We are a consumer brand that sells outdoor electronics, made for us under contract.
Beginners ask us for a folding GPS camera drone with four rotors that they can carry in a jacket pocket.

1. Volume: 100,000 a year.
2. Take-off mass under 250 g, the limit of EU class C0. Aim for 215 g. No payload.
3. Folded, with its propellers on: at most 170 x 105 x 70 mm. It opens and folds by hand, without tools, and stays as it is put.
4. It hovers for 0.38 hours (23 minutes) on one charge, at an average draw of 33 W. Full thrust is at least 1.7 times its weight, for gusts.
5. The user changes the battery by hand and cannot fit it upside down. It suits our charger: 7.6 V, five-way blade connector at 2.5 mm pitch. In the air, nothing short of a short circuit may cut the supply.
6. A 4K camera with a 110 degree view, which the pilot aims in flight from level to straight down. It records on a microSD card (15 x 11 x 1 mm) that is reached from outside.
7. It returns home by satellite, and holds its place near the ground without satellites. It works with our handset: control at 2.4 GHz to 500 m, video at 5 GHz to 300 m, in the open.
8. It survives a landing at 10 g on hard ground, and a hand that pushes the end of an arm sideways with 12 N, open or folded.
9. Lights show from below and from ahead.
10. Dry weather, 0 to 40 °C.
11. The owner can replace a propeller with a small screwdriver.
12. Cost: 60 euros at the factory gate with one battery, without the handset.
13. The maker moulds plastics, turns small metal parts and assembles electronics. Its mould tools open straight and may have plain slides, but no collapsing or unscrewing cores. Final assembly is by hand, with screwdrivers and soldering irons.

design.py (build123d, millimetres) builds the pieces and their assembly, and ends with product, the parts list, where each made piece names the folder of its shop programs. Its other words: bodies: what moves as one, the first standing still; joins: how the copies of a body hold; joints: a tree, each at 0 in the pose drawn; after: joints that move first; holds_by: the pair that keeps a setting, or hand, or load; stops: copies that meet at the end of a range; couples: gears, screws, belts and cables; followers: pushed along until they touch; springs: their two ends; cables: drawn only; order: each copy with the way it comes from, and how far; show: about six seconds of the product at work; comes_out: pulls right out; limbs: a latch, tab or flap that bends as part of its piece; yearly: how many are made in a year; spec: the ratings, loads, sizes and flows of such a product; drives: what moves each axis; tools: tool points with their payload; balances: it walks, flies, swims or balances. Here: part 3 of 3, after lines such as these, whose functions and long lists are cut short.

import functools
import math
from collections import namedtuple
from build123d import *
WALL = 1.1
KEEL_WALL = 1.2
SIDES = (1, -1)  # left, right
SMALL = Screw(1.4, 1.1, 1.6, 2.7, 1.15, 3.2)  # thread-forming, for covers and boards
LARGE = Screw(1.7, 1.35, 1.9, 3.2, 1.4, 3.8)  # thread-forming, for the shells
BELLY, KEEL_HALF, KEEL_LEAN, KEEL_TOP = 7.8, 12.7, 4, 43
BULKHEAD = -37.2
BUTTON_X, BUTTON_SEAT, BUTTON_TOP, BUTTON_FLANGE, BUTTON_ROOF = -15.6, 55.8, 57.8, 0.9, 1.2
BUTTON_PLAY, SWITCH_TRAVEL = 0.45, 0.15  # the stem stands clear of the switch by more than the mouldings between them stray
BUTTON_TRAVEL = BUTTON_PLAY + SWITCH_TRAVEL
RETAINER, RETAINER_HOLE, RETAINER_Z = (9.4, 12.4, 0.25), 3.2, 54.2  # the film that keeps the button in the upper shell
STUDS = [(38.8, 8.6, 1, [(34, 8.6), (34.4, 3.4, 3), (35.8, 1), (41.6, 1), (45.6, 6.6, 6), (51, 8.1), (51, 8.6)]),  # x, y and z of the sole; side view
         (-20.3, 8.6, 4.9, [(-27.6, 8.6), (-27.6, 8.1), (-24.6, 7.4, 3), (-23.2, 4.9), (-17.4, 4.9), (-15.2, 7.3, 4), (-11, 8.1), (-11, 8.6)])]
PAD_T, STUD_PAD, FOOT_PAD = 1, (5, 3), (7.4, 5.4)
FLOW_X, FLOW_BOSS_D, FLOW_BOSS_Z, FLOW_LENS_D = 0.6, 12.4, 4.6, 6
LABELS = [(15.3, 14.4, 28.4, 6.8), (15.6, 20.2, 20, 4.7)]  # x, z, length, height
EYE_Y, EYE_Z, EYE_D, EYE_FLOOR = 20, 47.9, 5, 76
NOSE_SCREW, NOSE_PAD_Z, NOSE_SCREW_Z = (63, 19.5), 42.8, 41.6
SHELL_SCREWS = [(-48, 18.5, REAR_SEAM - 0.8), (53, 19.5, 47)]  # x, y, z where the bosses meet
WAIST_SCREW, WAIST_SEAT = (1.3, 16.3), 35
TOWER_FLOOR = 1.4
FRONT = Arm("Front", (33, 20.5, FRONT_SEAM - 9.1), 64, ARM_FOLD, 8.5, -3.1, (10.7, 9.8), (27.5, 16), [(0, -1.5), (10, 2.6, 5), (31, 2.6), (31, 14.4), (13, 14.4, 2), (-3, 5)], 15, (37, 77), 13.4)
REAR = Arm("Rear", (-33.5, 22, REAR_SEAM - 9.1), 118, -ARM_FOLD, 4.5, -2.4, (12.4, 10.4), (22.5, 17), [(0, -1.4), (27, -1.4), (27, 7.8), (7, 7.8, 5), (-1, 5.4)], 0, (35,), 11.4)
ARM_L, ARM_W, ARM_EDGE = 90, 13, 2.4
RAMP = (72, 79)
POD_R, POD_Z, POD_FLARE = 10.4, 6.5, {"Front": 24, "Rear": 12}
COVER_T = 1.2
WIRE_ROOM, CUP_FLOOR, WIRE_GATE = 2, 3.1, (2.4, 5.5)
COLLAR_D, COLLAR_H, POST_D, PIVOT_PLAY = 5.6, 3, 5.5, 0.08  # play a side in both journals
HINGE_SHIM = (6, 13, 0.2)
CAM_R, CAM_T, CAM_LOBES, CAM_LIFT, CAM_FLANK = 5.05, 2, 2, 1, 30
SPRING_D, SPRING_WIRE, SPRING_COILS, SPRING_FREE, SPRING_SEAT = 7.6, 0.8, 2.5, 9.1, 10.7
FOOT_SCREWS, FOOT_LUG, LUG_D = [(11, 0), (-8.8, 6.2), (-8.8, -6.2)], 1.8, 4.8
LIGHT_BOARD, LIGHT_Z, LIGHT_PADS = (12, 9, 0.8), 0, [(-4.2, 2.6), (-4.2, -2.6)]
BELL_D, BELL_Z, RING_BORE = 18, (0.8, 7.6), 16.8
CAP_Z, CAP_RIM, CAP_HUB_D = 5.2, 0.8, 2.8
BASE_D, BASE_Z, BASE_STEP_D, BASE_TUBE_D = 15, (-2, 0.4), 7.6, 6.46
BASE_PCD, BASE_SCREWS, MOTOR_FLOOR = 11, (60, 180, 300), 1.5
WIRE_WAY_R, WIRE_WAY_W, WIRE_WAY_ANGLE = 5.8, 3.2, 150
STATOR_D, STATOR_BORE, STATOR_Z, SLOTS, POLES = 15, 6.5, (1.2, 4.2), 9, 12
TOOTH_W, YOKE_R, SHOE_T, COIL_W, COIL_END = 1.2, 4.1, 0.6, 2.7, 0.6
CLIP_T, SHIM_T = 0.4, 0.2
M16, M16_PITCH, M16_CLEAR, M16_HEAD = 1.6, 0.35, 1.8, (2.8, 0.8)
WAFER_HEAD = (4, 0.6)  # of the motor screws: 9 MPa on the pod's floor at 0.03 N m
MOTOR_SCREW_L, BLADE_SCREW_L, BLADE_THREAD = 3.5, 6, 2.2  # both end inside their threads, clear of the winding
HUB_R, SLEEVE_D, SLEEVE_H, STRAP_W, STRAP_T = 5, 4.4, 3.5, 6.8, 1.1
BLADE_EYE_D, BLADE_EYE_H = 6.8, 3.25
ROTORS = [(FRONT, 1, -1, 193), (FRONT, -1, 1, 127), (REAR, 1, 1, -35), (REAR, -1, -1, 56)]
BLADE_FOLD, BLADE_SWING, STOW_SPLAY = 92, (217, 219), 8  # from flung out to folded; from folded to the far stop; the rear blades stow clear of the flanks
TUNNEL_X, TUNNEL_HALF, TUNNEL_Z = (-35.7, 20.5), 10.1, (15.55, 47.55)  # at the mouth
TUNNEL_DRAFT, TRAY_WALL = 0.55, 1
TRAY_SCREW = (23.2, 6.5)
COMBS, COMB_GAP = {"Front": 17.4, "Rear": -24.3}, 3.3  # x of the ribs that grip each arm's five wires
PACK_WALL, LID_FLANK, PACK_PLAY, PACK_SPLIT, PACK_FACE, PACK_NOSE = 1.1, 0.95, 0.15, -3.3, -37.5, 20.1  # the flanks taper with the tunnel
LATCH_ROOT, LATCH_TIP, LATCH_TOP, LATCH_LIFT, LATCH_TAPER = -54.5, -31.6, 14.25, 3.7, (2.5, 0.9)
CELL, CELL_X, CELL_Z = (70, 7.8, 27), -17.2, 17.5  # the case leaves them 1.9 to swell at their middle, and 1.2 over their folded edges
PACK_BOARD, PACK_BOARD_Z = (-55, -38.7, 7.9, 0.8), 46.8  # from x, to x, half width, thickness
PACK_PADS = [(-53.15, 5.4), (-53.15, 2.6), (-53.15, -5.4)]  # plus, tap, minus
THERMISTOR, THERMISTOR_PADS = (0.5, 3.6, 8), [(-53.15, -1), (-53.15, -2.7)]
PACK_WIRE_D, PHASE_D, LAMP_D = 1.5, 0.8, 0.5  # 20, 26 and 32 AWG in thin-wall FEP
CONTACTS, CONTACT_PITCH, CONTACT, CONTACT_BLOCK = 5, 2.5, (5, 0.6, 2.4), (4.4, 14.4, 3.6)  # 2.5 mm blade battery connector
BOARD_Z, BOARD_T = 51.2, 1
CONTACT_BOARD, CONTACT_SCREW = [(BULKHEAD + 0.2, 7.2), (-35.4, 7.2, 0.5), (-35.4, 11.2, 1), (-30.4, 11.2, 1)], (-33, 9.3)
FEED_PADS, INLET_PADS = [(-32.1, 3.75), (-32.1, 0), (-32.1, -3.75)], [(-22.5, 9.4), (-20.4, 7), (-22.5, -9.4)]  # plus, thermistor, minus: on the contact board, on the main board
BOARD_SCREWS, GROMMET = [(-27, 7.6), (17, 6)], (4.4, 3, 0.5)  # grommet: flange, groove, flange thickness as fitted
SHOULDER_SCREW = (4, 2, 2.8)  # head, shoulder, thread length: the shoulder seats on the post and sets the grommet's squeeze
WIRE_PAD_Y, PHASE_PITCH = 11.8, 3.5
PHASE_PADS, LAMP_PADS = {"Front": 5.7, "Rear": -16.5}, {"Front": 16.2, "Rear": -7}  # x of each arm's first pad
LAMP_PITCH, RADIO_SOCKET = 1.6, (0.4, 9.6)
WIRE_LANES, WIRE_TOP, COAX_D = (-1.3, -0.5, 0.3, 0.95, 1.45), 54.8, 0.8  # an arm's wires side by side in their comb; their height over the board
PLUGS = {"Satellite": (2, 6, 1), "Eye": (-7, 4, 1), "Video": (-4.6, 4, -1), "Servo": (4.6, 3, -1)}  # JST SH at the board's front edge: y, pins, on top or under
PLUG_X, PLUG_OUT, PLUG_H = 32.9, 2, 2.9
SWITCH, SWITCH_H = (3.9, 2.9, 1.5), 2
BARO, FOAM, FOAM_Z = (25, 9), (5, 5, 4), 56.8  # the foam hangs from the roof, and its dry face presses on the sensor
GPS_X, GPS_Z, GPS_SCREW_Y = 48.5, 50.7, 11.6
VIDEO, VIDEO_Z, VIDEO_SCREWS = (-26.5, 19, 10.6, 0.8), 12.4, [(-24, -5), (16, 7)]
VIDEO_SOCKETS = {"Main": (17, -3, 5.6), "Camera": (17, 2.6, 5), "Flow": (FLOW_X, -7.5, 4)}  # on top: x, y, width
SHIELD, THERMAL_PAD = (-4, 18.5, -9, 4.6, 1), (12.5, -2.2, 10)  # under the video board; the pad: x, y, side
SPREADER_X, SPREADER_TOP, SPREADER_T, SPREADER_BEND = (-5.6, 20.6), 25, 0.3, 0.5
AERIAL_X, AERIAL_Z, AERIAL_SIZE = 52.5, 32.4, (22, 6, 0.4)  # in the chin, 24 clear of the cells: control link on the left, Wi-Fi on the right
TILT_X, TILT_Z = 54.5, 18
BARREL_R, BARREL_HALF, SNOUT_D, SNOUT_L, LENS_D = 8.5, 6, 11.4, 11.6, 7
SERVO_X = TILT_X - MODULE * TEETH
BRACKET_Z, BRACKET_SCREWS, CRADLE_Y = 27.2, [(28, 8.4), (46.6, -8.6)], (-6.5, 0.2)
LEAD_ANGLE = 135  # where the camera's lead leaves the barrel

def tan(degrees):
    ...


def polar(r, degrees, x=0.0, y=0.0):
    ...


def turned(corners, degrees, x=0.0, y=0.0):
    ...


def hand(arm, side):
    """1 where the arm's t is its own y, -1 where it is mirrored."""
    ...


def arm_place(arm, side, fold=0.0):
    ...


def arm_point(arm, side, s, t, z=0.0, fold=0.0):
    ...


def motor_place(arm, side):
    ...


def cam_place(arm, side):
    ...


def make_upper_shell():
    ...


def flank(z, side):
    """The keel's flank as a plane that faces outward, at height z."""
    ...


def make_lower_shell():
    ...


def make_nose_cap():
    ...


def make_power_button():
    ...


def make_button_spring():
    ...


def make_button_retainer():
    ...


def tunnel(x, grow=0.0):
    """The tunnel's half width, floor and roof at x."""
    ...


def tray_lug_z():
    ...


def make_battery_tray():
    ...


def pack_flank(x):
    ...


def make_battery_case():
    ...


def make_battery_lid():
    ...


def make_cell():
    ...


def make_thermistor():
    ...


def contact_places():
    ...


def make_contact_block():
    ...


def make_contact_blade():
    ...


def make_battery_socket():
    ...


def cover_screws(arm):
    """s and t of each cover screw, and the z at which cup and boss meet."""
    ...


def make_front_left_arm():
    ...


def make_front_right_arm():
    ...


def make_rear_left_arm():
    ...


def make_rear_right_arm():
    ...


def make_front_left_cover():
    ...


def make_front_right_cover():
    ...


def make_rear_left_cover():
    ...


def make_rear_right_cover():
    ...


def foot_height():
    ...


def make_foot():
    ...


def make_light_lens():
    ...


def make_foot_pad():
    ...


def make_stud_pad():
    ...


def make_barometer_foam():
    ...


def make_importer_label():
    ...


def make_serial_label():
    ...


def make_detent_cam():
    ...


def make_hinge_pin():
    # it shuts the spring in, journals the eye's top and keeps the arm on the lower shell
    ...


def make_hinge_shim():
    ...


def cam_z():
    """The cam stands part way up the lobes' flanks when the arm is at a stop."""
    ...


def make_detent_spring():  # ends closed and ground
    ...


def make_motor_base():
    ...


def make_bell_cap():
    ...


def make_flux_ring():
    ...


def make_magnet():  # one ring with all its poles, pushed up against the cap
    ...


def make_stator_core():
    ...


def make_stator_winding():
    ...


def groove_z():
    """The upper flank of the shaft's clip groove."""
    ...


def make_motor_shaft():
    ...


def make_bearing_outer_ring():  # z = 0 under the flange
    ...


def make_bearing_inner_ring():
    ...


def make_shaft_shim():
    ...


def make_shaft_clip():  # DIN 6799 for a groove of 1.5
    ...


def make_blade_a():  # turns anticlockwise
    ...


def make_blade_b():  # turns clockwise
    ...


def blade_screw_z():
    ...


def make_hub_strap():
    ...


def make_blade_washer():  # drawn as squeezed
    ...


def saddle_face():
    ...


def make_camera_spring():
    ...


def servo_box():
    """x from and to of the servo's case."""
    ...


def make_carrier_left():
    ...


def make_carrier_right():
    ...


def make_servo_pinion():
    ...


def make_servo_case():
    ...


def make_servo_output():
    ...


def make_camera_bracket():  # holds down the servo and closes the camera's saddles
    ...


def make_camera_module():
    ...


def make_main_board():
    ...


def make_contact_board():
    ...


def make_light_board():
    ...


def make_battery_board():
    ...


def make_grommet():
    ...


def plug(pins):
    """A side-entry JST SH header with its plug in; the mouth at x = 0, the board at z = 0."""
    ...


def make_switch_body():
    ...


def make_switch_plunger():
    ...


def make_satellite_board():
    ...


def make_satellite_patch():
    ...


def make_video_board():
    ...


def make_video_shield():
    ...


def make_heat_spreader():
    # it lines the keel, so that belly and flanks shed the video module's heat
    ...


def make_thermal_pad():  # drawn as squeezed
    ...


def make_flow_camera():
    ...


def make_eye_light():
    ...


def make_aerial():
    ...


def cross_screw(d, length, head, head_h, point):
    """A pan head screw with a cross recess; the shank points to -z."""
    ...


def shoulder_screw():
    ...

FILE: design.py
def tapping(screw, length):
    return cross_screw(screw.d, length, screw.head, screw.head_h, 0.8 * screw.d)


# ================================================================ places
FLIP = Rot(180, 0, 0)
CORNERS = [f"{arm.name.lower()} {'left' if side > 0 else 'right'}" for arm, side, _, _ in ROTORS]
ARM_PLACES = [arm_place(arm, side) for arm, side, _, _ in ROTORS]
MOTORS = [motor_place(arm, side) for arm, side, _, _ in ROTORS]
STATORS = [motor * Rot(0, 0, hand(arm, side) * WIRE_WAY_ANGLE) for motor, (arm, side, _, _) in zip(MOTORS, ROTORS)]
BELLS = [Pos(motor.position) * Rot(0, 0, heading - 90) for motor, (_, _, _, heading) in zip(MOTORS, ROTORS)]
HUBS = [bell * Pos(0, 0, BELL_Z[1]) for bell in BELLS]
BLADES = [[hub * Rot(0, 0, 90 - 90 * k) * Pos(HUB_R, 0, 0) * Rot(0, 0, k * BLADE_FOLD) for k in SIDES] for hub in HUBS]
BEARINGS = [stator * place for stator in STATORS for place in (Pos(0, 0, STATOR_Z[1]), Pos(0, 0, BASE_Z[0]) * FLIP)]
CAMS = [cam_place(arm, side) * Pos(0, 0, cam_z()) for arm, side, _, _ in ROTORS]
UNDER_PODS = [motor * Pos(0, 0, arm.bottom - POD_Z) for motor, (arm, _, _, _) in zip(MOTORS, ROTORS)]
CAMERA, SERVO_PLACE = Pos(TILT_X, 0, TILT_Z), Pos(SERVO_X, 0, TILT_Z)
SWITCH_PLACE = Pos(BUTTON_X, 0, BOARD_Z + BOARD_T)
EYES = [Pos(EYE_FLOOR - WALL - 1, side * EYE_Y, EYE_Z) * Rot(0, 90, 0) for side in SIDES]
AERIALS = [Plane(flank(AERIAL_Z, side).offset(-KEEL_WALL).origin, x_dir=(1, 0, 0), z_dir=-flank(AERIAL_Z, side).z_dir).location * Pos(AERIAL_X, 0) for side in SIDES]
PLUG_PLACES = {name: Pos(PLUG_X, y, BOARD_Z + BOARD_T) if face > 0 else Pos(PLUG_X, y, BOARD_Z) * FLIP for name, (y, _, face) in PLUGS.items()}
CELLS = [Pos(CELL_X, pack_flank(CELL_X) - PACK_WALL, CELL_Z) * Rot(0, 0, -TUNNEL_DRAFT) * Pos(0, -(k + 0.5) * CELL[1], 0) for k in range(2)]
THERMISTOR_PLACE = CELLS[1] * Pos(-CELL[0] / 2, 0.6, CELL[2] / 2)
HINGES = [cam_place(arm, side) for arm, side, _, _ in ROTORS]
DRAG_PLACE = CAMERA * Pos(0, -BARREL_HALF, 0) * Rot(90, 0, 0)
GROMMETS = [(x, side * y) for x, y in BOARD_SCREWS for side in SIDES]
COVER_SCREWS = [[place * Pos(s, hand(arm, side) * arm.offset, z - 1) * FLIP for s, _, z in cover_screws(arm)] for place, (arm, side, _, _) in zip(ARM_PLACES, ROTORS)]


# ================================================================ wiring
def cable(d, colour, *corners):
    """A lead through corners (body, point), bent at each with three diameters' radius or more."""
    points = [Vector(p) for _, p in corners]
    legs = [b - a for a, b in zip(points, points[1:])]
    ways = [leg.normalized() for leg in legs]
    runs = [0, *(max(4.2 * d * tan(a.get_angle(b) / 2), 0.6) for a, b in zip(ways, ways[1:])), 0]
    shares = [min(0.98 * leg.length / max(a + b, 0.1), 1) for leg, a, b in zip(legs, runs, runs[1:])]
    through = [(corners[0][0], points[0], ways[0])]
    for k in range(1, len(points) - 1):
        run = runs[k] * min(shares[k - 1:k + 1])
        through += [(corners[k][0], points[k] - ways[k - 1] * run, ways[k - 1]), (corners[k][0], points[k] + ways[k] * run, ways[k])]
    through.append((corners[-1][0], points[-1], ways[-1]))
    return {"d": d, "finish": f"{colour} rubber", "through": [[body, [round(v, 3) for v in p], [round(v, 4) for v in way]] for body, p, way in through]}


def loom(colours, *corners):
    """Thin wires side by side, from a plug."""
    shifts = [(k - (len(colours) - 1) / 2) * (LAMP_D + 0.1) for k in range(len(colours))]
    return [cable(LAMP_D, colour, *((body, (x, y + shift, z)) for body, (x, y, z) in corners)) for colour, shift in zip(colours, shifts)]


def phase_pad(arm, side, k):
    return PHASE_PADS[arm.name] + k * PHASE_PITCH, side * WIRE_PAD_Y


def lamp_pad(arm, side, k):
    return LAMP_PADS[arm.name] + k * LAMP_PITCH, side * WIRE_PAD_Y

def arm_wires(corner, arm, side):
    """Three phases and two light wires: along the arm, round the horn, through a slack loop and the tray's comb, and down into their pads. Folding takes up 15 mm of the loop."""
    on_arm = lambda s, t, z: (f"{corner} arm", arm_point(arm, side, s, t, z))
    gate = lambda u, v, z: on_arm(*turned([(u, v)], arm.wire_angle)[0], z)
    frame = lambda x, y, z: ("body", (x, side * y, z))
    way = 1 if arm is FRONT else -1
    wires = []
    for k, (colour, lane) in enumerate(zip(("red", "black", "white", "yellow", "blue"), WIRE_LANES)):
        phase, n = k < 3, k % 3
        if phase:
            s, t = turned([(WIRE_WAY_R, (1 - n) * 0.95)], WIRE_WAY_ANGLE, ARM_L, arm.offset)[0]
            start = [on_arm(s, t, POD_Z + STATOR_Z[0] - COIL_END), on_arm(s, t, 1.6), on_arm(RAMP[0], t, 1.6)]
            d, v, z, (x, y) = PHASE_D, 3.3 + 0.82 * n, 0.55, phase_pad(arm, 1, n)
        else:
            (s, t), z = LIGHT_PADS[n], LIGHT_Z + LIGHT_BOARD[2] + LAMP_D / 2
            t = arm.offset + t * hand(arm, side)
            start = [on_arm(ARM_L + s, t, z), on_arm(RAMP[0], t, z)]
            d, v, z, (x, y) = LAMP_D, 3.6 + 0.8 * n, 1.4, lamp_pad(arm, 1, n)
        t = arm.offset + way * 3 + v - 4.12
        bar = [on_arm(RAMP[0] - 14, t, z + 0.4), on_arm(arm.screws[0] - 6, t, z + 0.4), on_arm(arm.screws[0] - 10, t, z + 1.5)]
        eye = [gate(11, v - 0.2, z + 1.6), gate(6.4, v, z), gate(-7.2, v, z)]
        comb_x = COMBS[arm.name] + way * lane
        comb_y = tunnel(comb_x, TRAY_WALL)[0] + 0.6
        if arm is FRONT:
            loop = [frame(33 + lane, 2.8, 42), frame(33 + lane, 2.8, 32.5), frame(27, 12.3, 33.2 + lane), frame(comb_x, 12.3, 33.2 + lane), frame(comb_x, comb_y, 40)]
            over = [frame(x + 5, 13.7, 49.8), frame(x + 5, 13.7, WIRE_TOP)]
        else:
            loop = [frame(-29, 13.1, 19 + lane), frame(-15.7 - lane, 13.1, 19 + lane), frame(-15.7 - lane, 13.1, 30.1 - lane), frame(comb_x, 13.1, 30.1 - lane), frame(comb_x, comb_y, 38)]
            over = [frame(comb_x, 12.1, 49.8), frame(comb_x, 12.1, WIRE_TOP), *[frame(-18 + k, 11.2 - 0.9 * k, WIRE_TOP)] * bool(k)]
        wires.append(cable(d, colour, *start, *bar, *eye, *loop, frame(comb_x, comb_y, 45.8), *over, frame(x, y, WIRE_TOP), frame(x, y, BOARD_Z + BOARD_T)))
    return wires


def body_wires():
    b = lambda x, y, z: ("body", (x, y, z))
    lead = lambda r: ("camera", (polar(r, LEAD_ANGLE, TILT_X, TILT_Z)[0], 0, polar(r, LEAD_ANGLE, TILT_X, TILT_Z)[1]))
    pack = lambda x, y, z: ("battery", (x, y, z))
    socket_z, socket_x = VIDEO_Z + VIDEO[3] + 0.6, VIDEO[1] - 0.5
    (_, main_y, _), (_, camera_y, _), (_, flow_y, _) = VIDEO_SOCKETS.values()
    aerial = lambda side: b(AERIAL_X - AERIAL_SIZE[0] / 2, side * 12.6, AERIAL_Z - 1.4)

    def out_of(name, down_to, shift=0.0):
        """Forward out of a plug, and down."""
        x, y, z = (PLUG_PLACES[name] * Pos(PLUG_OUT, 0, PLUG_H / 2)).position
        return b(x, y + shift, z), b(x + 2.2, y + shift, z), b(x + 2.2, y + shift, down_to)

    eyes = [cable(LAMP_D, colour, *out_of("Eye", 37 - k, side * (0.3 + 0.6 * k)), b(58, side * 6, 37 - k), b(50, side * 8, 44 - k), b(65.5, side * 13.5, 47 - k),
                  b(67.5, side * EYE_Y, EYE_Z + 1.25 - 2.5 * k), b(EYE_FLOOR - WALL - 5, side * EYE_Y, EYE_Z + 1.25 - 2.5 * k))
            for side in SIDES for k, colour in enumerate(("red", "black"))]  # long enough to be plugged in while the nose lies ahead of its place
    plus, sensed, minus = zip(FEED_PADS, INLET_PADS)
    feeds = [*(cable(PACK_WIRE_D, colour, *(b(x, y, BOARD_Z - PACK_WIRE_D / 2) for x, y in (start, (-25.2, start[1]), end))) for (start, end), colour in ((plus, "red"), (minus, "black"))),
             cable(LAMP_D, "white", b(*sensed[0], BOARD_Z), b(*sensed[0], BOARD_Z - 2.1), b(-25, 0, BOARD_Z - 2.1), b(*sensed[1], BOARD_Z - 2.1), b(*sensed[1], BOARD_Z))]
    return [*eyes, *feeds,
            *loom(("red", "black", "white", "yellow", "green", "blue"), *out_of("Satellite", 40), b(GPS_X + 16, 0, 40), b(GPS_X + 16, 0, 45), b(GPS_X - 8, 0, 45),
                  b(GPS_X - 8, 0, GPS_Z - 2.9)),  # long enough to lay the upper shell aside
            *loom(("red", "black", "white", "yellow"), *out_of("Video", 30), b(23.4, main_y, 30), b(23.4, main_y, socket_z), b(socket_x, main_y, socket_z)),
            *loom(("orange", "red", "brown"), *out_of("Servo", 38), b(22.6, -0.4, 35), b(22.6, -0.4, TILT_Z + 1.5), b(servo_box()[0], -0.4, TILT_Z + 1.5)),
            cable(0.2, "brown", ("camera", (TILT_X - 1.5, 0, TILT_Z + 1.5)), lead(BARREL_R + 1), b(47.4, 0, 29), b(53, 0, 33), b(50, 0, 37), b(40, 0, 31), b(24, camera_y, 30), b(21.4, camera_y, 26),
                  b(21.4, camera_y, socket_z), b(socket_x, camera_y, socket_z)),  # the camera's flat lead
            cable(0.2, "brown", b(FLOW_X, 0, FLOW_BOSS_Z + KEEL_WALL + 3.6), b(FLOW_X, 0, 10.5), b(FLOW_X, -VIDEO[2] - 0.45, 10.5), b(FLOW_X, -VIDEO[2] - 0.45, socket_z),
                  b(FLOW_X, flow_y - 1.5, socket_z)),  # the flow camera's flat lead comes up round the video board's edge
            cable(COAX_D, "black", b(VIDEO[1], -9.6, VIDEO_Z + 0.4), b(23.4, -10.4, VIDEO_Z + 0.4), b(23.4, -12.2, 29), aerial(-1)),
            cable(COAX_D, "grey", b(*RADIO_SOCKET, BOARD_Z - 1.4), b(RADIO_SOCKET[0], 13, BOARD_Z - 1.4), b(RADIO_SOCKET[0], 12.55, 30.5), b(24, 12.55, 30.5), b(28, 11.6, 14), b(36, 11.6, 14), b(36, 12.5, 30), aerial(1)),  # plugged in before the board is lowered
            *(cable(d, colour, pack(x, y, CELL_Z + CELL[2] - 8), pack(x, y, PACK_BOARD_Z)) for (x, y), d, colour in zip(PACK_PADS, (PACK_WIRE_D, PHASE_D, PACK_WIRE_D), ("red", "white", "black"))),
            *(cable(0.3, "yellow", pack(THERMISTOR_PLACE.position.X - 0.25, y, THERMISTOR_PLACE.position.Z + THERMISTOR[2]), pack(x, y, PACK_BOARD_Z)) for x, y in THERMISTOR_PADS)]


if __name__ == "__main__":
    blade_a, blade_b, motor_screw, blade_screw = make_blade_a(), make_blade_b(), cross_screw(M16, MOTOR_SCREW_L, *WAFER_HEAD, 0.2), cross_screw(M16, BLADE_SCREW_L, *M16_HEAD, 0.2)
    hinge_screw, shell_screw, short_screw, long_screw, board_screw = tapping(LARGE, 8), tapping(LARGE, 6), tapping(SMALL, 4), tapping(SMALL, 5), shoulder_screw()
    assembly = Compound(children=[
        Pos() * make_lower_shell(),  # Lower shell-1
        Pos() * make_upper_shell(),  # Upper shell-1
        Pos() * make_nose_cap(),  # Nose cap-1
        Pos() * make_battery_tray(),  # Battery tray-1
        Pos(BUTTON_X, 0, BUTTON_SEAT) * make_power_button(),  # Power button-1
        SWITCH_PLACE * Pos(0, 0, SWITCH[2]) * make_button_spring(),  # Button spring-1
        Pos(BUTTON_X, 0, RETAINER_Z - RETAINER[2]) * make_button_retainer(),  # Button retainer-1
        *[Pos(x, side * y, z - PAD_T) * make_stud_pad() for x, y, z, _ in STUDS for side in SIDES],  # Stud pad
        flank(LABELS[0][1], -1).location * Pos(LABELS[0][0], 0) * make_importer_label(),  # Importer label-1
        flank(LABELS[1][1], -1).location * Pos(LABELS[1][0], 0) * make_serial_label(),  # Serial label-1
        *[place * make_eye_light() for place in EYES],  # Eye light
        ARM_PLACES[0] * make_front_left_arm(),  # Front left arm-1
        ARM_PLACES[1] * make_front_right_arm(),  # Front right arm-1
        ARM_PLACES[2] * make_rear_left_arm(),  # Rear left arm-1
        ARM_PLACES[3] * make_rear_right_arm(),  # Rear right arm-1
        ARM_PLACES[0] * make_front_left_cover(),  # Front left cover-1
        ARM_PLACES[1] * make_front_right_cover(),  # Front right cover-1
        ARM_PLACES[2] * make_rear_left_cover(),  # Rear left cover-1
        ARM_PLACES[3] * make_rear_right_cover(),  # Rear right cover-1
        *[place * Pos(0, 0, COVER_T) * make_light_lens() for place in UNDER_PODS[:2]],  # Light lens
        *[place * make_foot() for place in UNDER_PODS[2:]],  # Foot
        *[place * Pos(0, 0, -foot_height() - PAD_T) * make_foot_pad() for place in UNDER_PODS[2:]],  # Foot pad
        *[motor * Pos(0, 0, LIGHT_Z - POD_Z) * make_light_board() for motor in MOTORS],  # Light board
        *[place * make_detent_cam() for place in CAMS],  # Detent cam
        *[place * Pos(0, 0, CAM_T) * make_detent_spring() for place in CAMS],  # Detent spring
        *[place * make_hinge_pin() for place in HINGES],  # Hinge pin
        *[place * Pos(0, 0, -HINGE_SHIM[2]) * make_hinge_shim() for place in HINGES],  # Hinge shim
        *[place * make_motor_base() for place in STATORS],  # Motor base
        *[place * make_stator_core() for place in STATORS],  # Stator core
        *[place * make_stator_winding() for place in STATORS],  # Stator winding
        *[place * make_bearing_outer_ring() for place in BEARINGS],  # Bearing outer ring
        *[place * make_bearing_inner_ring() for place in BEARINGS],  # Bearing inner ring
        *[place * make_motor_shaft() for place in BELLS],  # Motor shaft
        *[place * Pos(0, 0, groove_z()) * make_shaft_shim() for place in BELLS],  # Shaft shim
        *[place * Pos(0, 0, groove_z() - CLIP_T) * make_shaft_clip() for place in BELLS],  # Shaft clip
        *[place * make_bell_cap() for place in BELLS],  # Bell cap
        *[place * make_flux_ring() for place in BELLS],  # Flux ring
        *[place * make_magnet() for place in BELLS],  # Magnet
        *[place * make_hub_strap() for place in HUBS],  # Hub strap
        *[place * Pos(k * HUB_R, 0, BLADE_EYE_H) * make_blade_washer() for place in HUBS for k in SIDES],  # Blade washer
        *[place * blade_a for pair, rotor in zip(BLADES, ROTORS) if rotor[2] > 0 for place in pair],  # Blade A
        *[place * blade_b for pair, rotor in zip(BLADES, ROTORS) if rotor[2] < 0 for place in pair],  # Blade B
        CAMERA * make_carrier_left(),  # Carrier left-1
        CAMERA * make_carrier_right(),  # Carrier right-1
        CAMERA * make_camera_module(),  # Camera module-1
        DRAG_PLACE * make_camera_spring(),  # Camera spring-1
        SERVO_PLACE * make_servo_case(),  # Servo case-1
        SERVO_PLACE * make_servo_output(),  # Servo output-1
        SERVO_PLACE * make_servo_pinion(),  # Servo pinion-1
        Pos() * make_camera_bracket(),  # Camera bracket-1
        Pos(0, 0, BOARD_Z) * make_main_board(),  # Main board-1
        *[Pos(x, y, BOARD_Z) * make_grommet() for x, y in GROMMETS],  # Grommet
        Pos(0, 0, BOARD_Z) * make_contact_board(),  # Contact board-1
        Pos(BULKHEAD, 0, BOARD_Z) * make_contact_block(),  # Contact block-1
        *[Pos(BULKHEAD, y, BOARD_Z - CONTACT_BLOCK[2] / 2) * make_contact_blade() for y in contact_places()],  # Contact blade
        SWITCH_PLACE * make_switch_body(),  # Switch body-1
        SWITCH_PLACE * make_switch_plunger(),  # Switch plunger-1
        PLUG_PLACES["Satellite"] * plug(PLUGS["Satellite"][1]),  # Satellite plug-1
        PLUG_PLACES["Video"] * plug(PLUGS["Video"][1]),  # Video plug-1
        PLUG_PLACES["Servo"] * plug(PLUGS["Servo"][1]),  # Servo plug-1
        PLUG_PLACES["Eye"] * plug(PLUGS["Eye"][1]),  # Eye plug-1
        Pos(*BARO, FOAM_Z - FOAM[2]) * make_barometer_foam(),  # Barometer foam-1
        Pos(GPS_X, 0, GPS_Z) * make_satellite_board(),  # Satellite receiver-1
        Pos(GPS_X, 0, GPS_Z + 0.8) * make_satellite_patch(),  # Satellite patch-1
        Pos(0, 0, VIDEO_Z) * make_video_board(),  # Video module-1
        Pos(0, 0, VIDEO_Z) * make_video_shield(),  # Video shield-1
        Pos(0, 0, BELLY + KEEL_WALL) * make_heat_spreader(),  # Heat spreader-1
        Pos(*THERMAL_PAD[:2], BELLY + KEEL_WALL + SPREADER_T) * make_thermal_pad(),  # Thermal pad-1
        Pos(FLOW_X, 0, FLOW_BOSS_Z + KEEL_WALL) * make_flow_camera(),  # Flow camera-1
        AERIALS[0] * make_aerial(),  # Radio aerial-1
        AERIALS[1] * make_aerial(),  # Wi-Fi aerial-1
        Pos() * make_battery_case(),  # Battery case-1
        Pos() * make_battery_lid(),  # Battery lid-1
        *[place * make_cell() for place in CELLS],  # Cell
        THERMISTOR_PLACE * make_thermistor(),  # Thermistor-1
        Pos(0, 0, PACK_BOARD_Z) * make_battery_board(),  # Battery board-1
        Pos(PACK_FACE, 0, PACK_BOARD_Z + PACK_BOARD[3]) * make_battery_socket(),  # Battery socket-1
        *[place * Pos(*polar(BASE_PCD / 2, a), BASE_Z[0] - MOTOR_FLOOR) * FLIP * motor_screw for place in STATORS for a in BASE_SCREWS],  # Motor screw
        *[place * Pos(k * HUB_R, 0, blade_screw_z()) * blade_screw for place in HUBS for k in SIDES],  # Blade screw
        *[place * Pos(0, 0, COLLAR_H - TOWER_FLOOR) * FLIP * hinge_screw for place in ARM_PLACES],  # Hinge screw
        *[Pos(x, side * y, z - TOWER_FLOOR) * FLIP * shell_screw for x, y, z in SHELL_SCREWS for side in SIDES],  # Shell screw
        *[Pos(WAIST_SCREW[0], side * WAIST_SCREW[1], WAIST_SEAT) * FLIP * long_screw for side in SIDES],  # Waist screw
        *[place * short_screw for places in COVER_SCREWS for place in places],  # Cover screw
        *[place * Pos(s, t, -1) * FLIP * long_screw for place in UNDER_PODS[2:] for s, t in FOOT_SCREWS],  # Foot screw
        *[Pos(NOSE_SCREW[0], side * NOSE_SCREW[1], NOSE_SCREW_Z) * FLIP * long_screw for side in SIDES],  # Nose screw
        *[Pos(x, y, BOARD_Z + BOARD_T + GROMMET[2]) * board_screw for x, y in GROMMETS],  # Board screw
        *[Pos(CONTACT_SCREW[0], side * CONTACT_SCREW[1], BOARD_Z + BOARD_T) * short_screw for side in SIDES],  # Contact screw
        *[Pos(TRAY_SCREW[0], side * TRAY_SCREW[1], tray_lug_z() + TRAY_WALL) * short_screw for side in SIDES],  # Tray screw
        *[Pos(x, y, VIDEO_Z + VIDEO[3]) * short_screw for x, y in VIDEO_SCREWS],  # Video screw
        *[Pos(x, y, BRACKET_Z + WALL) * short_screw for x, y in BRACKET_SCREWS],  # Bracket screw
        *[Pos(GPS_X, side * GPS_SCREW_Y, GPS_Z) * FLIP * short_screw for side in SIDES],  # Satellite screw
    ])


# ================================================================ the product
UP, DOWN, AHEAD, BEHIND, LEFT, RIGHT = [0, 0, 1], [0, 0, -1], [1, 0, 0], [-1, 0, 0], [0, 1, 0], [0, -1, 0]
BLACK = "#333437 plastic"


def made(name, material, finish, **more):
    return {name: {"folder": name.lower().replace(" ", "_"), "material": material, "finish": finish, **more}}


def bought(name, what, finish, material, grams, **more):
    return {name: {"bought": what, "finish": finish, "material": material, "grams": grams, **more}}


def copies(name, count, group=0):
    """The names of one group of a piece's copies."""
    return [f"{name}-{group * count + k + 1}" for k in range(count)]


def put(names, way=None, travel=15, **more):
    return {"put": [names] if isinstance(names, str) else names, **({"from": list(way), "travel": travel} if way else {}), **more}


def m16(length):
    return [{"male": True, "d": M16, "pitch": M16_PITCH, "from": [0, 0, 0], "to": [0, 0, -length]}]


def tapped(x, y, z0, z1):
    return {"male": False, "d": M16, "pitch": M16_PITCH, "from": [x, y, z0], "to": [x, y, z1]}


def corner_parts(k):
    """Bodies, joins, joints and steps of one arm with its motor and propeller."""
    (arm, side, sense, heading), corner, n = ROTORS[k], CORNERS[k], k + 1
    shell, cover = f"{corner.capitalize()} arm-1", f"{corner.capitalize()} cover-1"
    base, core, winding, shaft, shim, clip, cap, ring, strap, light, cam, spring, magnet = (f"{name}-{n}" for name in (
        "Motor base", "Stator core", "Stator winding", "Motor shaft", "Shaft shim", "Shaft clip", "Bell cap", "Flux ring", "Hub strap", "Light board", "Detent cam", "Detent spring", "Magnet"))
    outer, inner = copies("Bearing outer ring", 2, k), copies("Bearing inner ring", 2, k)
    motor_screws, blade_screws, washers = copies("Motor screw", len(BASE_SCREWS), k), copies("Blade screw", 2, k), copies("Blade washer", 2, k)
    blades = copies("Blade A" if sense > 0 else "Blade B", 2, k // 2)
    first = sum(len(places) for places in COVER_SCREWS[:k])
    under_screws = [f"Cover screw-{first + j + 1}" for j in range(len(COVER_SCREWS[k]))]
    lens, foot, sole, lug_screws = f"Light lens-{n}", f"Foot-{n - 2}", f"Foot pad-{n - 2}", copies("Foot screw", len(FOOT_SCREWS), k - 2)
    fold, folded = f"{corner} fold", side * arm.fold
    stowed = (side * (arm.heading - STOW_SPLAY * (arm is REAR)) + 180 - heading + 180) % 360 - 180  # the rotor's turn that lays the blades along the arm
    pivot, seat = ARM_PLACES[k].position, CAMS[k].position
    return {
        "stowed": stowed,
        "bodies": {f"{corner} arm": [shell, cover, light, base, core, winding, *outer, *motor_screws, *under_screws, *([lens] if arm is FRONT else [foot, sole, *lug_screws])],
                   f"{corner} cam": [cam], f"{corner} bell": [cap, ring, shaft, shim, clip, strap, magnet, *inner, *blade_screws, *washers],
                   **{f"{corner} blade {j + 1}": [name] for j, name in enumerate(blades)}},
        "joins": [[core, base, "glue"], [ring, cap, "glue"], [shaft, cap, "press"], [clip, shaft, "snap"], [light, cover, "glue"], [lens, cover, "glue"] if arm is FRONT else [sole, foot, "glue"],
                  *([name, base, "press"] for name in outer),  # N7 seats; the flanges carry the thrust
                  *([name, shaft, "press"] for name in inner),  # a light push fit only: the balls, the cap's hub and the clip keep the rings
                  [magnet, ring, "glue"]],
        "joints": [{"name": fold, "type": "hinge", "on": "body", "moves": f"{corner} arm", "at": list(pivot), "axis": UP, "range": sorted((0, folded)), "holds_by": [cam, shell], "lifted": True, "after": {f"{corner} rotor": stowed}},
                   {"name": f"{corner} detent", "type": "slide", "on": "body", "moves": f"{corner} cam", "at": list(seat), "axis": UP, "range": [-0.1, CAM_LIFT - (cam_z() - CUP_FLOOR) + 0.1]},
                   {"name": f"{corner} rotor", "type": "hinge", "on": f"{corner} arm", "moves": f"{corner} bell", "at": list(MOTORS[k].position), "axis": UP},
                   *({"name": f"{corner} blade pivot {j + 1}", "type": "hinge", "on": f"{corner} bell", "moves": f"{corner} blade {j + 1}", "at": list(BLADES[k][j].position), "axis": UP,
                      "range": sorted((0, -way * BLADE_SWING[way != sense])), "holds_by": [blades[j], washers[j]]} for j, way in enumerate(SIDES))],
        "stops": [{"joint": fold, "at": at, "between": [shell, "Lower shell-1"]} for at in (0, folded)],
        "followers": [{"joint": f"{corner} detent", "between": [cam, shell], "toward": -1}],
        "springs": [{"copy": spring, "from": [f"{corner} cam", list(seat + Vector(0, 0, CAM_T))], "to": ["body", list(pivot + Vector(0, 0, SPRING_SEAT))]}],
        # 2,400 rpm/V is 4 mN m an ampere: 2 A held, 3.4 A at full speed. Hover is 0.58 N at 9,200 rpm and 5.5 mN m; full throttle 1.15 N at 13,000 rpm and 11 mN m
        "drives": [{"joint": f"{corner} rotor", "by": [core, magnet], "rated": 0.008, "peak": 0.013, "speed": 78000, "brake": False}],
        "groups": [{"group": f"{corner} bell", "steps": [put(cap), put(shaft, UP, 18), put(ring, DOWN), put(magnet, DOWN)]},  # then balanced to 0.03 g mm, with putty inside the cap
                   {"group": f"{corner} motor", "steps": [put(base), put([outer[0], inner[0]], UP), put([outer[1], inner[1]], DOWN), put([core, winding], UP), put(f"@{corner} bell", UP), put(shim, DOWN),
                                                          put(clip, [*polar(-1, heading - 90), 0], 8)]},
                   {"group": f"{corner} cover", "steps": [put(cover), *([put(lens, UP)] if arm is FRONT else []), put(light, UP)]},
                   {"group": f"{corner} arm", "steps": [put(shell), put(f"@{corner} motor", UP), put(motor_screws, DOWN), put(f"@{corner} cover", DOWN), put(under_screws, DOWN),
                                                        *([] if arm is FRONT else [put(foot, DOWN), put(lug_screws, DOWN, 20), put(sole, DOWN)])]}],
        # cam and journals get silicone grease; the pin is pushed down on its dogs and screwed before the next arm comes
        "hinge steps": [put(f"Hinge shim-{n}", UP), put(f"@{corner} arm", UP, 50), put(cam, UP), put(spring, UP), put(f"Hinge pin-{n}", UP), put(f"Hinge screw-{n}", DOWN, 45)],
        "propeller steps": [*(put(name, UP) for name in blades[::-sense]), put(washers, UP), put(strap, UP), put(blade_screws, UP)],  # a pair comes from one cavity, weighed to within 2 mg
    }


PARTS = [corner_parts(k) for k in range(len(ROTORS))]
gather = lambda key: [item for part in PARTS for item in part[key]]
ARM_NAMES = [f"{corner.capitalize()} {part}" for part in ("arm", "cover") for corner in CORNERS]
STATOR, BEARING, SERVO_UNIT = "wound stator 1503, 9 slots, 2400 rpm/V, 7.6 V 30 W", "flanged ball bearing MF52ZZ 2x5x2.5", "micro servo 2 g, 5 V, 200:1, 25 mN m, with potentiometer"
CONNECTOR, SWITCH_UNIT = "blade battery connector, 5 pins at 2.5 mm, 7 A a pin, male", "tactile switch 3.9 x 2.9 x 2, 1.6 N, 12 V 50 mA"
GPS_UNIT, VIDEO_UNIT = "GPS and compass module with 18 mm patch, 5 V 0.2 W", "4K video encoder and 5 GHz Wi-Fi module with push-push microSD holder, 5 V 1.5 W"
spin = lambda turns: {f"{corner} rotor": sense * 360 * turns + part["stowed"] for corner, (_, _, sense, _), part in zip(CORNERS, ROTORS, PARTS)}
fling = lambda share: {f"{corner} blade pivot {j + 1}": -way * BLADE_FOLD * share for corner in CORNERS for j, way in enumerate(SIDES)}
folds = lambda which, share: {f"{corner} fold": side * arm.fold * share for corner, (arm, side, _, _) in zip(CORNERS, ROTORS) if arm is which}

product = {
    "name": "Folding GPS camera quadcopter",
    "yearly": 100000,
    "pieces": {
        **{k: v for name in ("Lower shell", "Upper shell", "Nose cap", *ARM_NAMES) for k, v in made(name, "PC-ABS" if name.endswith("arm") else "ABS", BLACK).items()},
        **made("Battery case", "PC-ABS V0", BLACK, set=True), **made("Battery lid", "PC-ABS V0", BLACK),
        **made("Battery tray", "ABS V0", "#8b8c8a plastic"), **made("Power button", "ABS", "chrome"),
        **made("Foot", "PC", "#dcdcda plastic"), **made("Light lens", "PC", "#dcdcda plastic"), **made("Hub strap", "PC", "#4a4540 plastic"),
        **made("Blade A", "PA6-GF30", "#2b2c2e plastic"), **made("Blade B", "PA6-GF30", "#2b2c2e plastic"),
        **made("Carrier left", "ABS", "black plastic"), **made("Carrier right", "ABS", "black plastic"), **made("Camera bracket", "ABS", "black plastic"),
        **made("Servo pinion", "acetal (POM)", "white plastic"), **made("Detent cam", "acetal (POM)", "white plastic"), **made("Detent spring", "spring steel", "blackened steel"),
        **made("Hinge pin", "PA6-GF30", "black plastic"), **made("Button spring", "stainless steel 304", "stainless steel"), **made("Camera spring", "stainless steel 304", "stainless steel"),
        **made("Button retainer", "PET", "clear"), **made("Heat spreader", "aluminium 5052-H32", "aluminium"),
        **made("Motor base", "aluminium 6061-T6", "aluminium", threads=[tapped(*polar(BASE_PCD / 2, a), *BASE_Z) for a in BASE_SCREWS]),
        **made("Bell cap", "aluminium 6061-T6", "aluminium", threads=[tapped(k * HUB_R, 0, BELL_Z[1], CAP_Z) for k in SIDES]),
        **made("Flux ring", "mild steel S235", "nickel steel"),
        **made("Foot pad", "rubber", "dark grey rubber"), **made("Stud pad", "rubber", "dark grey rubber"), **made("Barometer foam", "foam", "black foam"),
        **made("Importer label", "PET", "white plastic"), **made("Serial label", "PET", "white plastic"),
        **made("Main board", "FR4", "green plastic"), **made("Light board", "FR4", "white plastic"), **made("Battery board", "FR4", "green plastic"), **made("Contact board", "FR4", "green plastic"),
        **bought("Stator core", STATOR, "steel", "electrical steel M270-35A", 1.7), **bought("Stator winding", STATOR, "copper", "copper", 1.3),
        **bought("Magnet", "ring magnet, anisotropic bonded NdFeB, Br 0.9 T, 16.8 x 15.3 x 4, 12 poles, radially oriented, epoxy coated", "dark grey paint", "bonded NdFeB", 0.91),
        **bought("Bearing outer ring", BEARING, "steel", "bearing steel 100Cr6", 0.16), **bought("Bearing inner ring", BEARING, "steel", "bearing steel 100Cr6", 0.07),
        **bought("Motor shaft", "motor shaft 2 x 16, hardened and ground, with collar, knurled seat and clip groove", "steel", "stainless steel 420", 0.39),
        **bought("Shaft shim", "shim washer 2.1 x 3.2 x 0.2", "brass", "brass C260", 0.01), "Shaft clip": {"bought": "DIN6799 1.5"},
        **bought("Hinge shim", "PTFE shim washer 6 x 13 x 0.2", "white plastic", "PTFE", 0.05),
        **bought("Blade washer", "wave spring washer 4.6 x 6.6 x 0.08, two waves, 0.4 high when free, 3.3 N/mm", "stainless steel", "stainless steel 304", 0.01),
        **bought("Camera module", "4K camera module, 110 degree lens, 2.8 V 0.3 W", "#101014 plastic", "PC", 1.6),
        **bought("Servo case", SERVO_UNIT, "#24407a plastic", "PC", 2.1), **bought("Servo output", SERVO_UNIT, "white plastic", "acetal (POM)", 0.1),
        **bought("Grommet", "damping grommet for a 3 mm hole, bore 2", "blue rubber", "silicone", 0.03),
        **bought("Contact block", CONNECTOR, "black plastic", "PA6-GF30 V0", 0.3), **bought("Contact blade", CONNECTOR, "gold", "brass C260", 0.1),
        **bought("Battery socket", CONNECTOR.replace("male", "female"), "black plastic", "PA6-GF30 V0", 0.8),
        **bought("Switch body", SWITCH_UNIT, "steel", "PA6-GF30", 0.04), **bought("Switch plunger", SWITCH_UNIT, "black plastic", "PA6", 0.01),
        **{k: v for name, (_, pins, _) in PLUGS.items() for k, v in bought(f"{name} plug", f"JST SH side-entry header and plug, {pins} pins, 1 A", "#e8e2d0 plastic", "PA6", 0.15).items()},
        **bought("Satellite receiver", GPS_UNIT, "#1d5a35 plastic", "FR4", 2.2), **bought("Satellite patch", GPS_UNIT, "#d9b8a0 plastic", "ceramic", 5),
        **bought("Video module", VIDEO_UNIT, "#1d3f6e plastic", "FR4", 3), **bought("Video shield", VIDEO_UNIT, "steel", "nickel silver", 1.5),
        **bought("Flow camera", "optical flow camera module, 2.8 V 0.05 W", "#101014 plastic", "PC", 0.4),
        **bought("Thermal pad", "self-adhesive thermal gap pad 10 x 10 x 2.5, 3 W/mK", "blue rubber", "silicone", 0.65), "Eye light": {"bought": "LED 3", "finish": "clear"},
        **bought("Wi-Fi aerial", "self-adhesive 5 GHz film aerial", "black plastic", "PET", 0.1), **bought("Radio aerial", "self-adhesive 2.4 GHz film aerial with U.FL plug", "black plastic", "PET", 0.1),
        **bought("Thermistor", "film thermistor NTC 10k, B 3435", "#c98a2b plastic", "PET", 0.02),
        **bought("Cell", "lithium polymer pouch cell 782770, 3.8 V 1700 mAh 15 C", "aluminium", "lithium polymer", 31),
        **bought("Motor screw", f"precision screw M1.6x{MOTOR_SCREW_L}, wafer head 4, cross recess, with locking patch", "blackened steel", "steel", 0.1, threads=m16(MOTOR_SCREW_L)),
        **bought("Blade screw", f"precision screw M1.6x{BLADE_SCREW_L}, cross recess, with locking patch", "blackened steel", "steel", 0.11, threads=m16(BLADE_SCREW_L)),
        **bought("Board screw", "thread-forming shoulder screw 1.4x2.8, shoulder 2 x 2, wafer head", "blackened steel", "steel", 0.14,
                 threads=[{"male": True, "d": SMALL.d, "pitch": -0.45, "from": [0, 0, -BOARD_T - 2 * GROMMET[2]], "to": [0, 0, -BOARD_T - 2 * GROMMET[2] - SHOULDER_SCREW[2]]}]),
        **{f"{name} screw": {"bought": f"TAPPING {size}", "finish": "blackened steel"} for size, names in (
            ("1.7x8", ("Hinge",)), ("1.7x6", ("Shell",)), ("1.4x5", ("Foot", "Nose", "Waist")), ("1.4x4", ("Cover", "Tray", "Video", "Bracket", "Satellite", "Contact"))) for name in names},
    },
    "bodies": {"body": ["Lower shell-1"], **{name: members for part in PARTS for name, members in part["bodies"].items()},
               "camera": ["Carrier left-1", "Carrier right-1", "Camera module-1"], "servo shaft": ["Servo output-1", "Servo pinion-1"], "button": ["Power button-1"], "plunger": ["Switch plunger-1"],
               "battery": ["Battery case-1", "Battery lid-1", *copies("Cell", 2), "Thermistor-1", "Battery board-1", "Battery socket-1"]},

    "joins": [*gather("joins"), *([name, "Lower shell-1", "glue"] for name in (*copies("Stud pad", 4), "Importer label-1", "Serial label-1", "Flow camera-1", "Wi-Fi aerial-1", "Radio aerial-1", "Heat spreader-1")),
              *([name, "Nose cap-1", "glue"] for name in copies("Eye light", 2)), *([name, "Main board-1", "snap"] for name in copies("Grommet", 4)),
              *([name, "Main board-1", "solder"] for name in ("Switch body-1", *(f"{name} plug-1" for name in PLUGS))), ["Contact block-1", "Contact board-1", "solder"],
              ["Barometer foam-1", "Upper shell-1", "glue"], ["Button retainer-1", "Upper shell-1", "glue"], ["Thermistor-1", "Cell-2", "glue"], ["Thermal pad-1", "Heat spreader-1", "glue"],
              ["Carrier right-1", "Carrier left-1", "glue"], ["Camera module-1", "Carrier left-1", "glue"],
              ["Servo pinion-1", "Servo output-1", "press"],  # a push fit only: flats drive it, the shaft's shoulder and the bracket's rib keep it
              ["Battery lid-1", "Battery case-1", "weld"],  # ultrasonic, on the lid's ridge
              ["Cell-1", "Battery case-1", "glue"], ["Cell-2", "Cell-1", "glue"], ["Battery socket-1", "Battery board-1", "solder"]],
    "joints": [*gather("joints"),
               {"name": "camera tilt", "type": "hinge", "on": "body", "moves": "camera", "at": [TILT_X, 0, TILT_Z], "axis": LEFT, "range": [0, 90]},
               {"name": "servo", "type": "hinge", "on": "body", "moves": "servo shaft", "at": [SERVO_X, 0, TILT_Z], "axis": LEFT},  # the servo itself ends at 120 degrees, of which the tilt uses 90
               {"name": "power", "type": "slide", "on": "body", "moves": "button", "at": [BUTTON_X, 0, BUTTON_SEAT], "axis": DOWN, "range": [0, BUTTON_TRAVEL]},
               {"name": "switch", "type": "slide", "on": "body", "moves": "plunger", "at": list(SWITCH_PLACE.position), "axis": DOWN, "range": [0, SWITCH_TRAVEL], "holds_by": ["Switch plunger-1", "Switch body-1"]},
               {"name": "battery slide", "type": "slide", "on": "body", "moves": "battery", "at": [BULKHEAD, 0, sum(TUNNEL_Z) / 2], "axis": BEHIND, "range": [0, 80], "comes_out": True,
                "after": {"latch": LATCH_LIFT}, "holds_by": ["Battery case-1", "Lower shell-1"]}],
    "limbs": [{"name": "latch", "of": "Battery case-1", "box": [[LATCH_ROOT + 1, -4, 11], [-30, 4, LATCH_TOP + 0.5]], "at": [LATCH_ROOT + 1, 0, LATCH_TOP - 0.5], "axis": RIGHT, "range": [0, LATCH_LIFT]}],
    "stops": [*gather("stops"), {"joint": "power", "at": 0, "between": ["Power button-1", "Upper shell-1"]}, {"joint": "power", "at": BUTTON_TRAVEL, "between": ["Power button-1", "Switch plunger-1"]},
              {"joint": "switch", "at": SWITCH_TRAVEL, "between": ["Switch plunger-1", "Switch body-1"]},
              {"joint": "battery slide", "at": 0, "between": ["Battery case-1", "Upper shell-1"]}],
    "couples": [{"follows": "servo", "drive": "camera tilt", "ratio": -1, "between": ["Servo pinion-1", "Carrier left-1"]}],
    "followers": [*gather("followers"), {"joint": "switch", "between": ["Switch plunger-1", "Power button-1"], "toward": -1}],
    "springs": [*gather("springs"), {"copy": "Button spring-1", "from": ["body", [BUTTON_X, 0, BOARD_Z + BOARD_T + SWITCH[2]]], "to": ["button", [BUTTON_X, 0, BUTTON_TOP - BUTTON_ROOF]]},
                {"copy": "Camera spring-1", "from": ["camera", [TILT_X, -BARREL_HALF, TILT_Z]], "to": ["body", [TILT_X, -saddle_face(), TILT_Z]]}],
    "drives": [*gather("drives"), {"joint": "camera tilt", "by": ["Servo case-1", "Servo output-1"], "rated": 0.01, "peak": 0.02, "speed": 40, "brake": False}],
    "tools": [{"on": "Camera module-1", "at": [TILT_X + SNOUT_L, 0, TILT_Z], "payload_kg": 0}],
    "balances": True,
    # Rails. Pack: two cells, 7.6 V, 4.4 A in hover and 14 A at full speed, through a 25 A fuse, two blades a pole, the contact board and two wires to the main board.
    #   The pack's protector opens only the charging way, and a balancer evens the cells: nothing but the fuse can cut the supply in the air.
    #   The middle blade is the thermistor on the cells: the charger works from 0 to 45 C; the controller warns at 55 C, and lands at 60 C or 6.6 V.
    #   7.6 V feeds four three-phase bridges of MOSFETs (5 A held, 20 A pulsed), each with its own speed controller; each reaches its motor by three wires soldered beside it. The motors have no encoder or brake:
    #   each controller compares the idle phase with a resistor star, and shuts off a rotor that gives no crossings. A 1 milliohm shunt lets the flight controller hold the whole pack's current to 14 A, as the contacts are rated.
    #   5 V, 1 A from a step-down converter that the button starts and the controller holds on: video module with both cameras (four cores), servo (three cores),
    #   satellite receiver and compass (six cores), and behind resettable fuses four arm lights and two eyes (two wires each, switched on their minus).
    #   3.3 V, 0.3 A from a linear regulator: flight controller, speed controllers, inertial sensor, barometer and 2.4 GHz receiver.
    #   Stopping: a radio command or the button takes the throttle signals away and the bridges open; pulling the pack isolates all.
    "cables": [*(wire for corner, (arm, side, _, _) in zip(CORNERS, ROTORS) for wire in arm_wires(corner, arm, side)), *body_wires()],
    "order": [*gather("groups"),
              {"group": "camera", "steps": [put("Carrier left-1"), put("Camera module-1", RIGHT), put("Carrier right-1", RIGHT), put("Camera spring-1", RIGHT)]},
              {"group": "servo", "steps": [put(["Servo case-1", "Servo output-1"]), put("Servo pinion-1", LEFT)]},
              {"group": "contact board", "steps": [put("Contact board-1"), put(["Contact block-1", *copies("Contact blade", CONTACTS)], DOWN)]},
              {"group": "main board", "steps": [put("Main board-1"), *(put(f"{name} plug-1", [0, 0, face]) for name, (_, _, face) in PLUGS.items()),
                                                put(["Switch body-1", "Switch plunger-1"], UP), put(copies("Grommet", 4), UP)]},
              {"group": "lid", "steps": [put("Upper shell-1"), put("Power button-1", DOWN), put("Button spring-1", DOWN), put("Button retainer-1", DOWN), put("Barometer foam-1", DOWN),
                                         put(["Satellite receiver-1", "Satellite patch-1"], DOWN), put(copies("Satellite screw", 2), DOWN)]},
              {"group": "nose", "steps": [put("Nose cap-1"), put(copies("Eye light", 2), BEHIND, 25)]},
              {"group": "battery board", "steps": [put("Battery board-1"), put("Battery socket-1", UP)]},
              {"group": "battery", "steps": [put("Battery case-1"), put("Cell-1", RIGHT), put("Cell-2", RIGHT), put("Thermistor-1", RIGHT), put("@battery board", RIGHT, 20), put("Battery lid-1", RIGHT)]},
              put("Lower shell-1"), put(copies("Stud pad", 4), DOWN), put("Heat spreader-1", UP, 50), put("Flow camera-1", UP, 50), put("Thermal pad-1", UP, 50),
              put(["Video module-1", "Video shield-1"], UP, 50), put(copies("Video screw", 2), UP, 50), put("Wi-Fi aerial-1", path=[[0, 3, 0], [0, 0, 30]]), put("Radio aerial-1", path=[[0, -3, 0], [0, 0, 30]]),
              put("@camera", UP, 50, turn={"at": [TILT_X, 0, TILT_Z], "axis": LEFT, "angle": 90}), put("@servo", path=[[0, 2.2, 0], [0, 0, 50]]),
              put("Camera bracket-1", UP, 40), put(copies("Bracket screw", 2), UP, 40), put("Battery tray-1", UP, 45), put(copies("Tray screw", 2), UP, 45), *gather("hinge steps"),
              put("@contact board", UP), put(copies("Contact screw", 2), UP), put("@main board", UP), put(copies("Board screw", 4), UP),  # then the arms' wires are soldered from above, and all plugs go in
              put("@lid", UP, 45), put([*copies("Shell screw", 4), *copies("Waist screw", 2)], DOWN, 45), put("@nose", AHEAD, 35), put(copies("Nose screw", 2), DOWN, 45),
              *gather("propeller steps"), put("Importer label-1", RIGHT, 5), put("Serial label-1", RIGHT, 5), put("@battery", BEHIND, 85)],
    "show": [{"move": spin(0), "seconds": 0.3}, {"move": {**folds(REAR, 1), **folds(FRONT, 1)}, "seconds": 1}, {"move": {**folds(REAR, 0), **folds(FRONT, 0)}, "seconds": 1},
             {"light": True, "move": {"power": BUTTON_TRAVEL}, "seconds": 0.2}, {"move": {"power": 0, **spin(1), **fling(1)}, "seconds": 0.9},
             {"move": {**spin(6), "camera tilt": 90}, "seconds": 1.5, "steady": True}, {"move": {**spin(11), "camera tilt": 0}, "seconds": 1.5, "steady": True}],
    "spec": {"grams": 215, "volts": 7.6, "watts": 33, "run_hours": 0.38,
             # a rotor's full thrust, a foot's share of a landing at 10 g, and a hand that leans on an arm at its stop
             "loads": [{"on": "Bell cap-1", "newtons": 1.2, "way": UP}, {"on": "Foot-1", "newtons": 4, "way": UP}, *({"joint": f"{corner} fold", "newtons": 12} for corner in CORNERS[1:3])]},
}
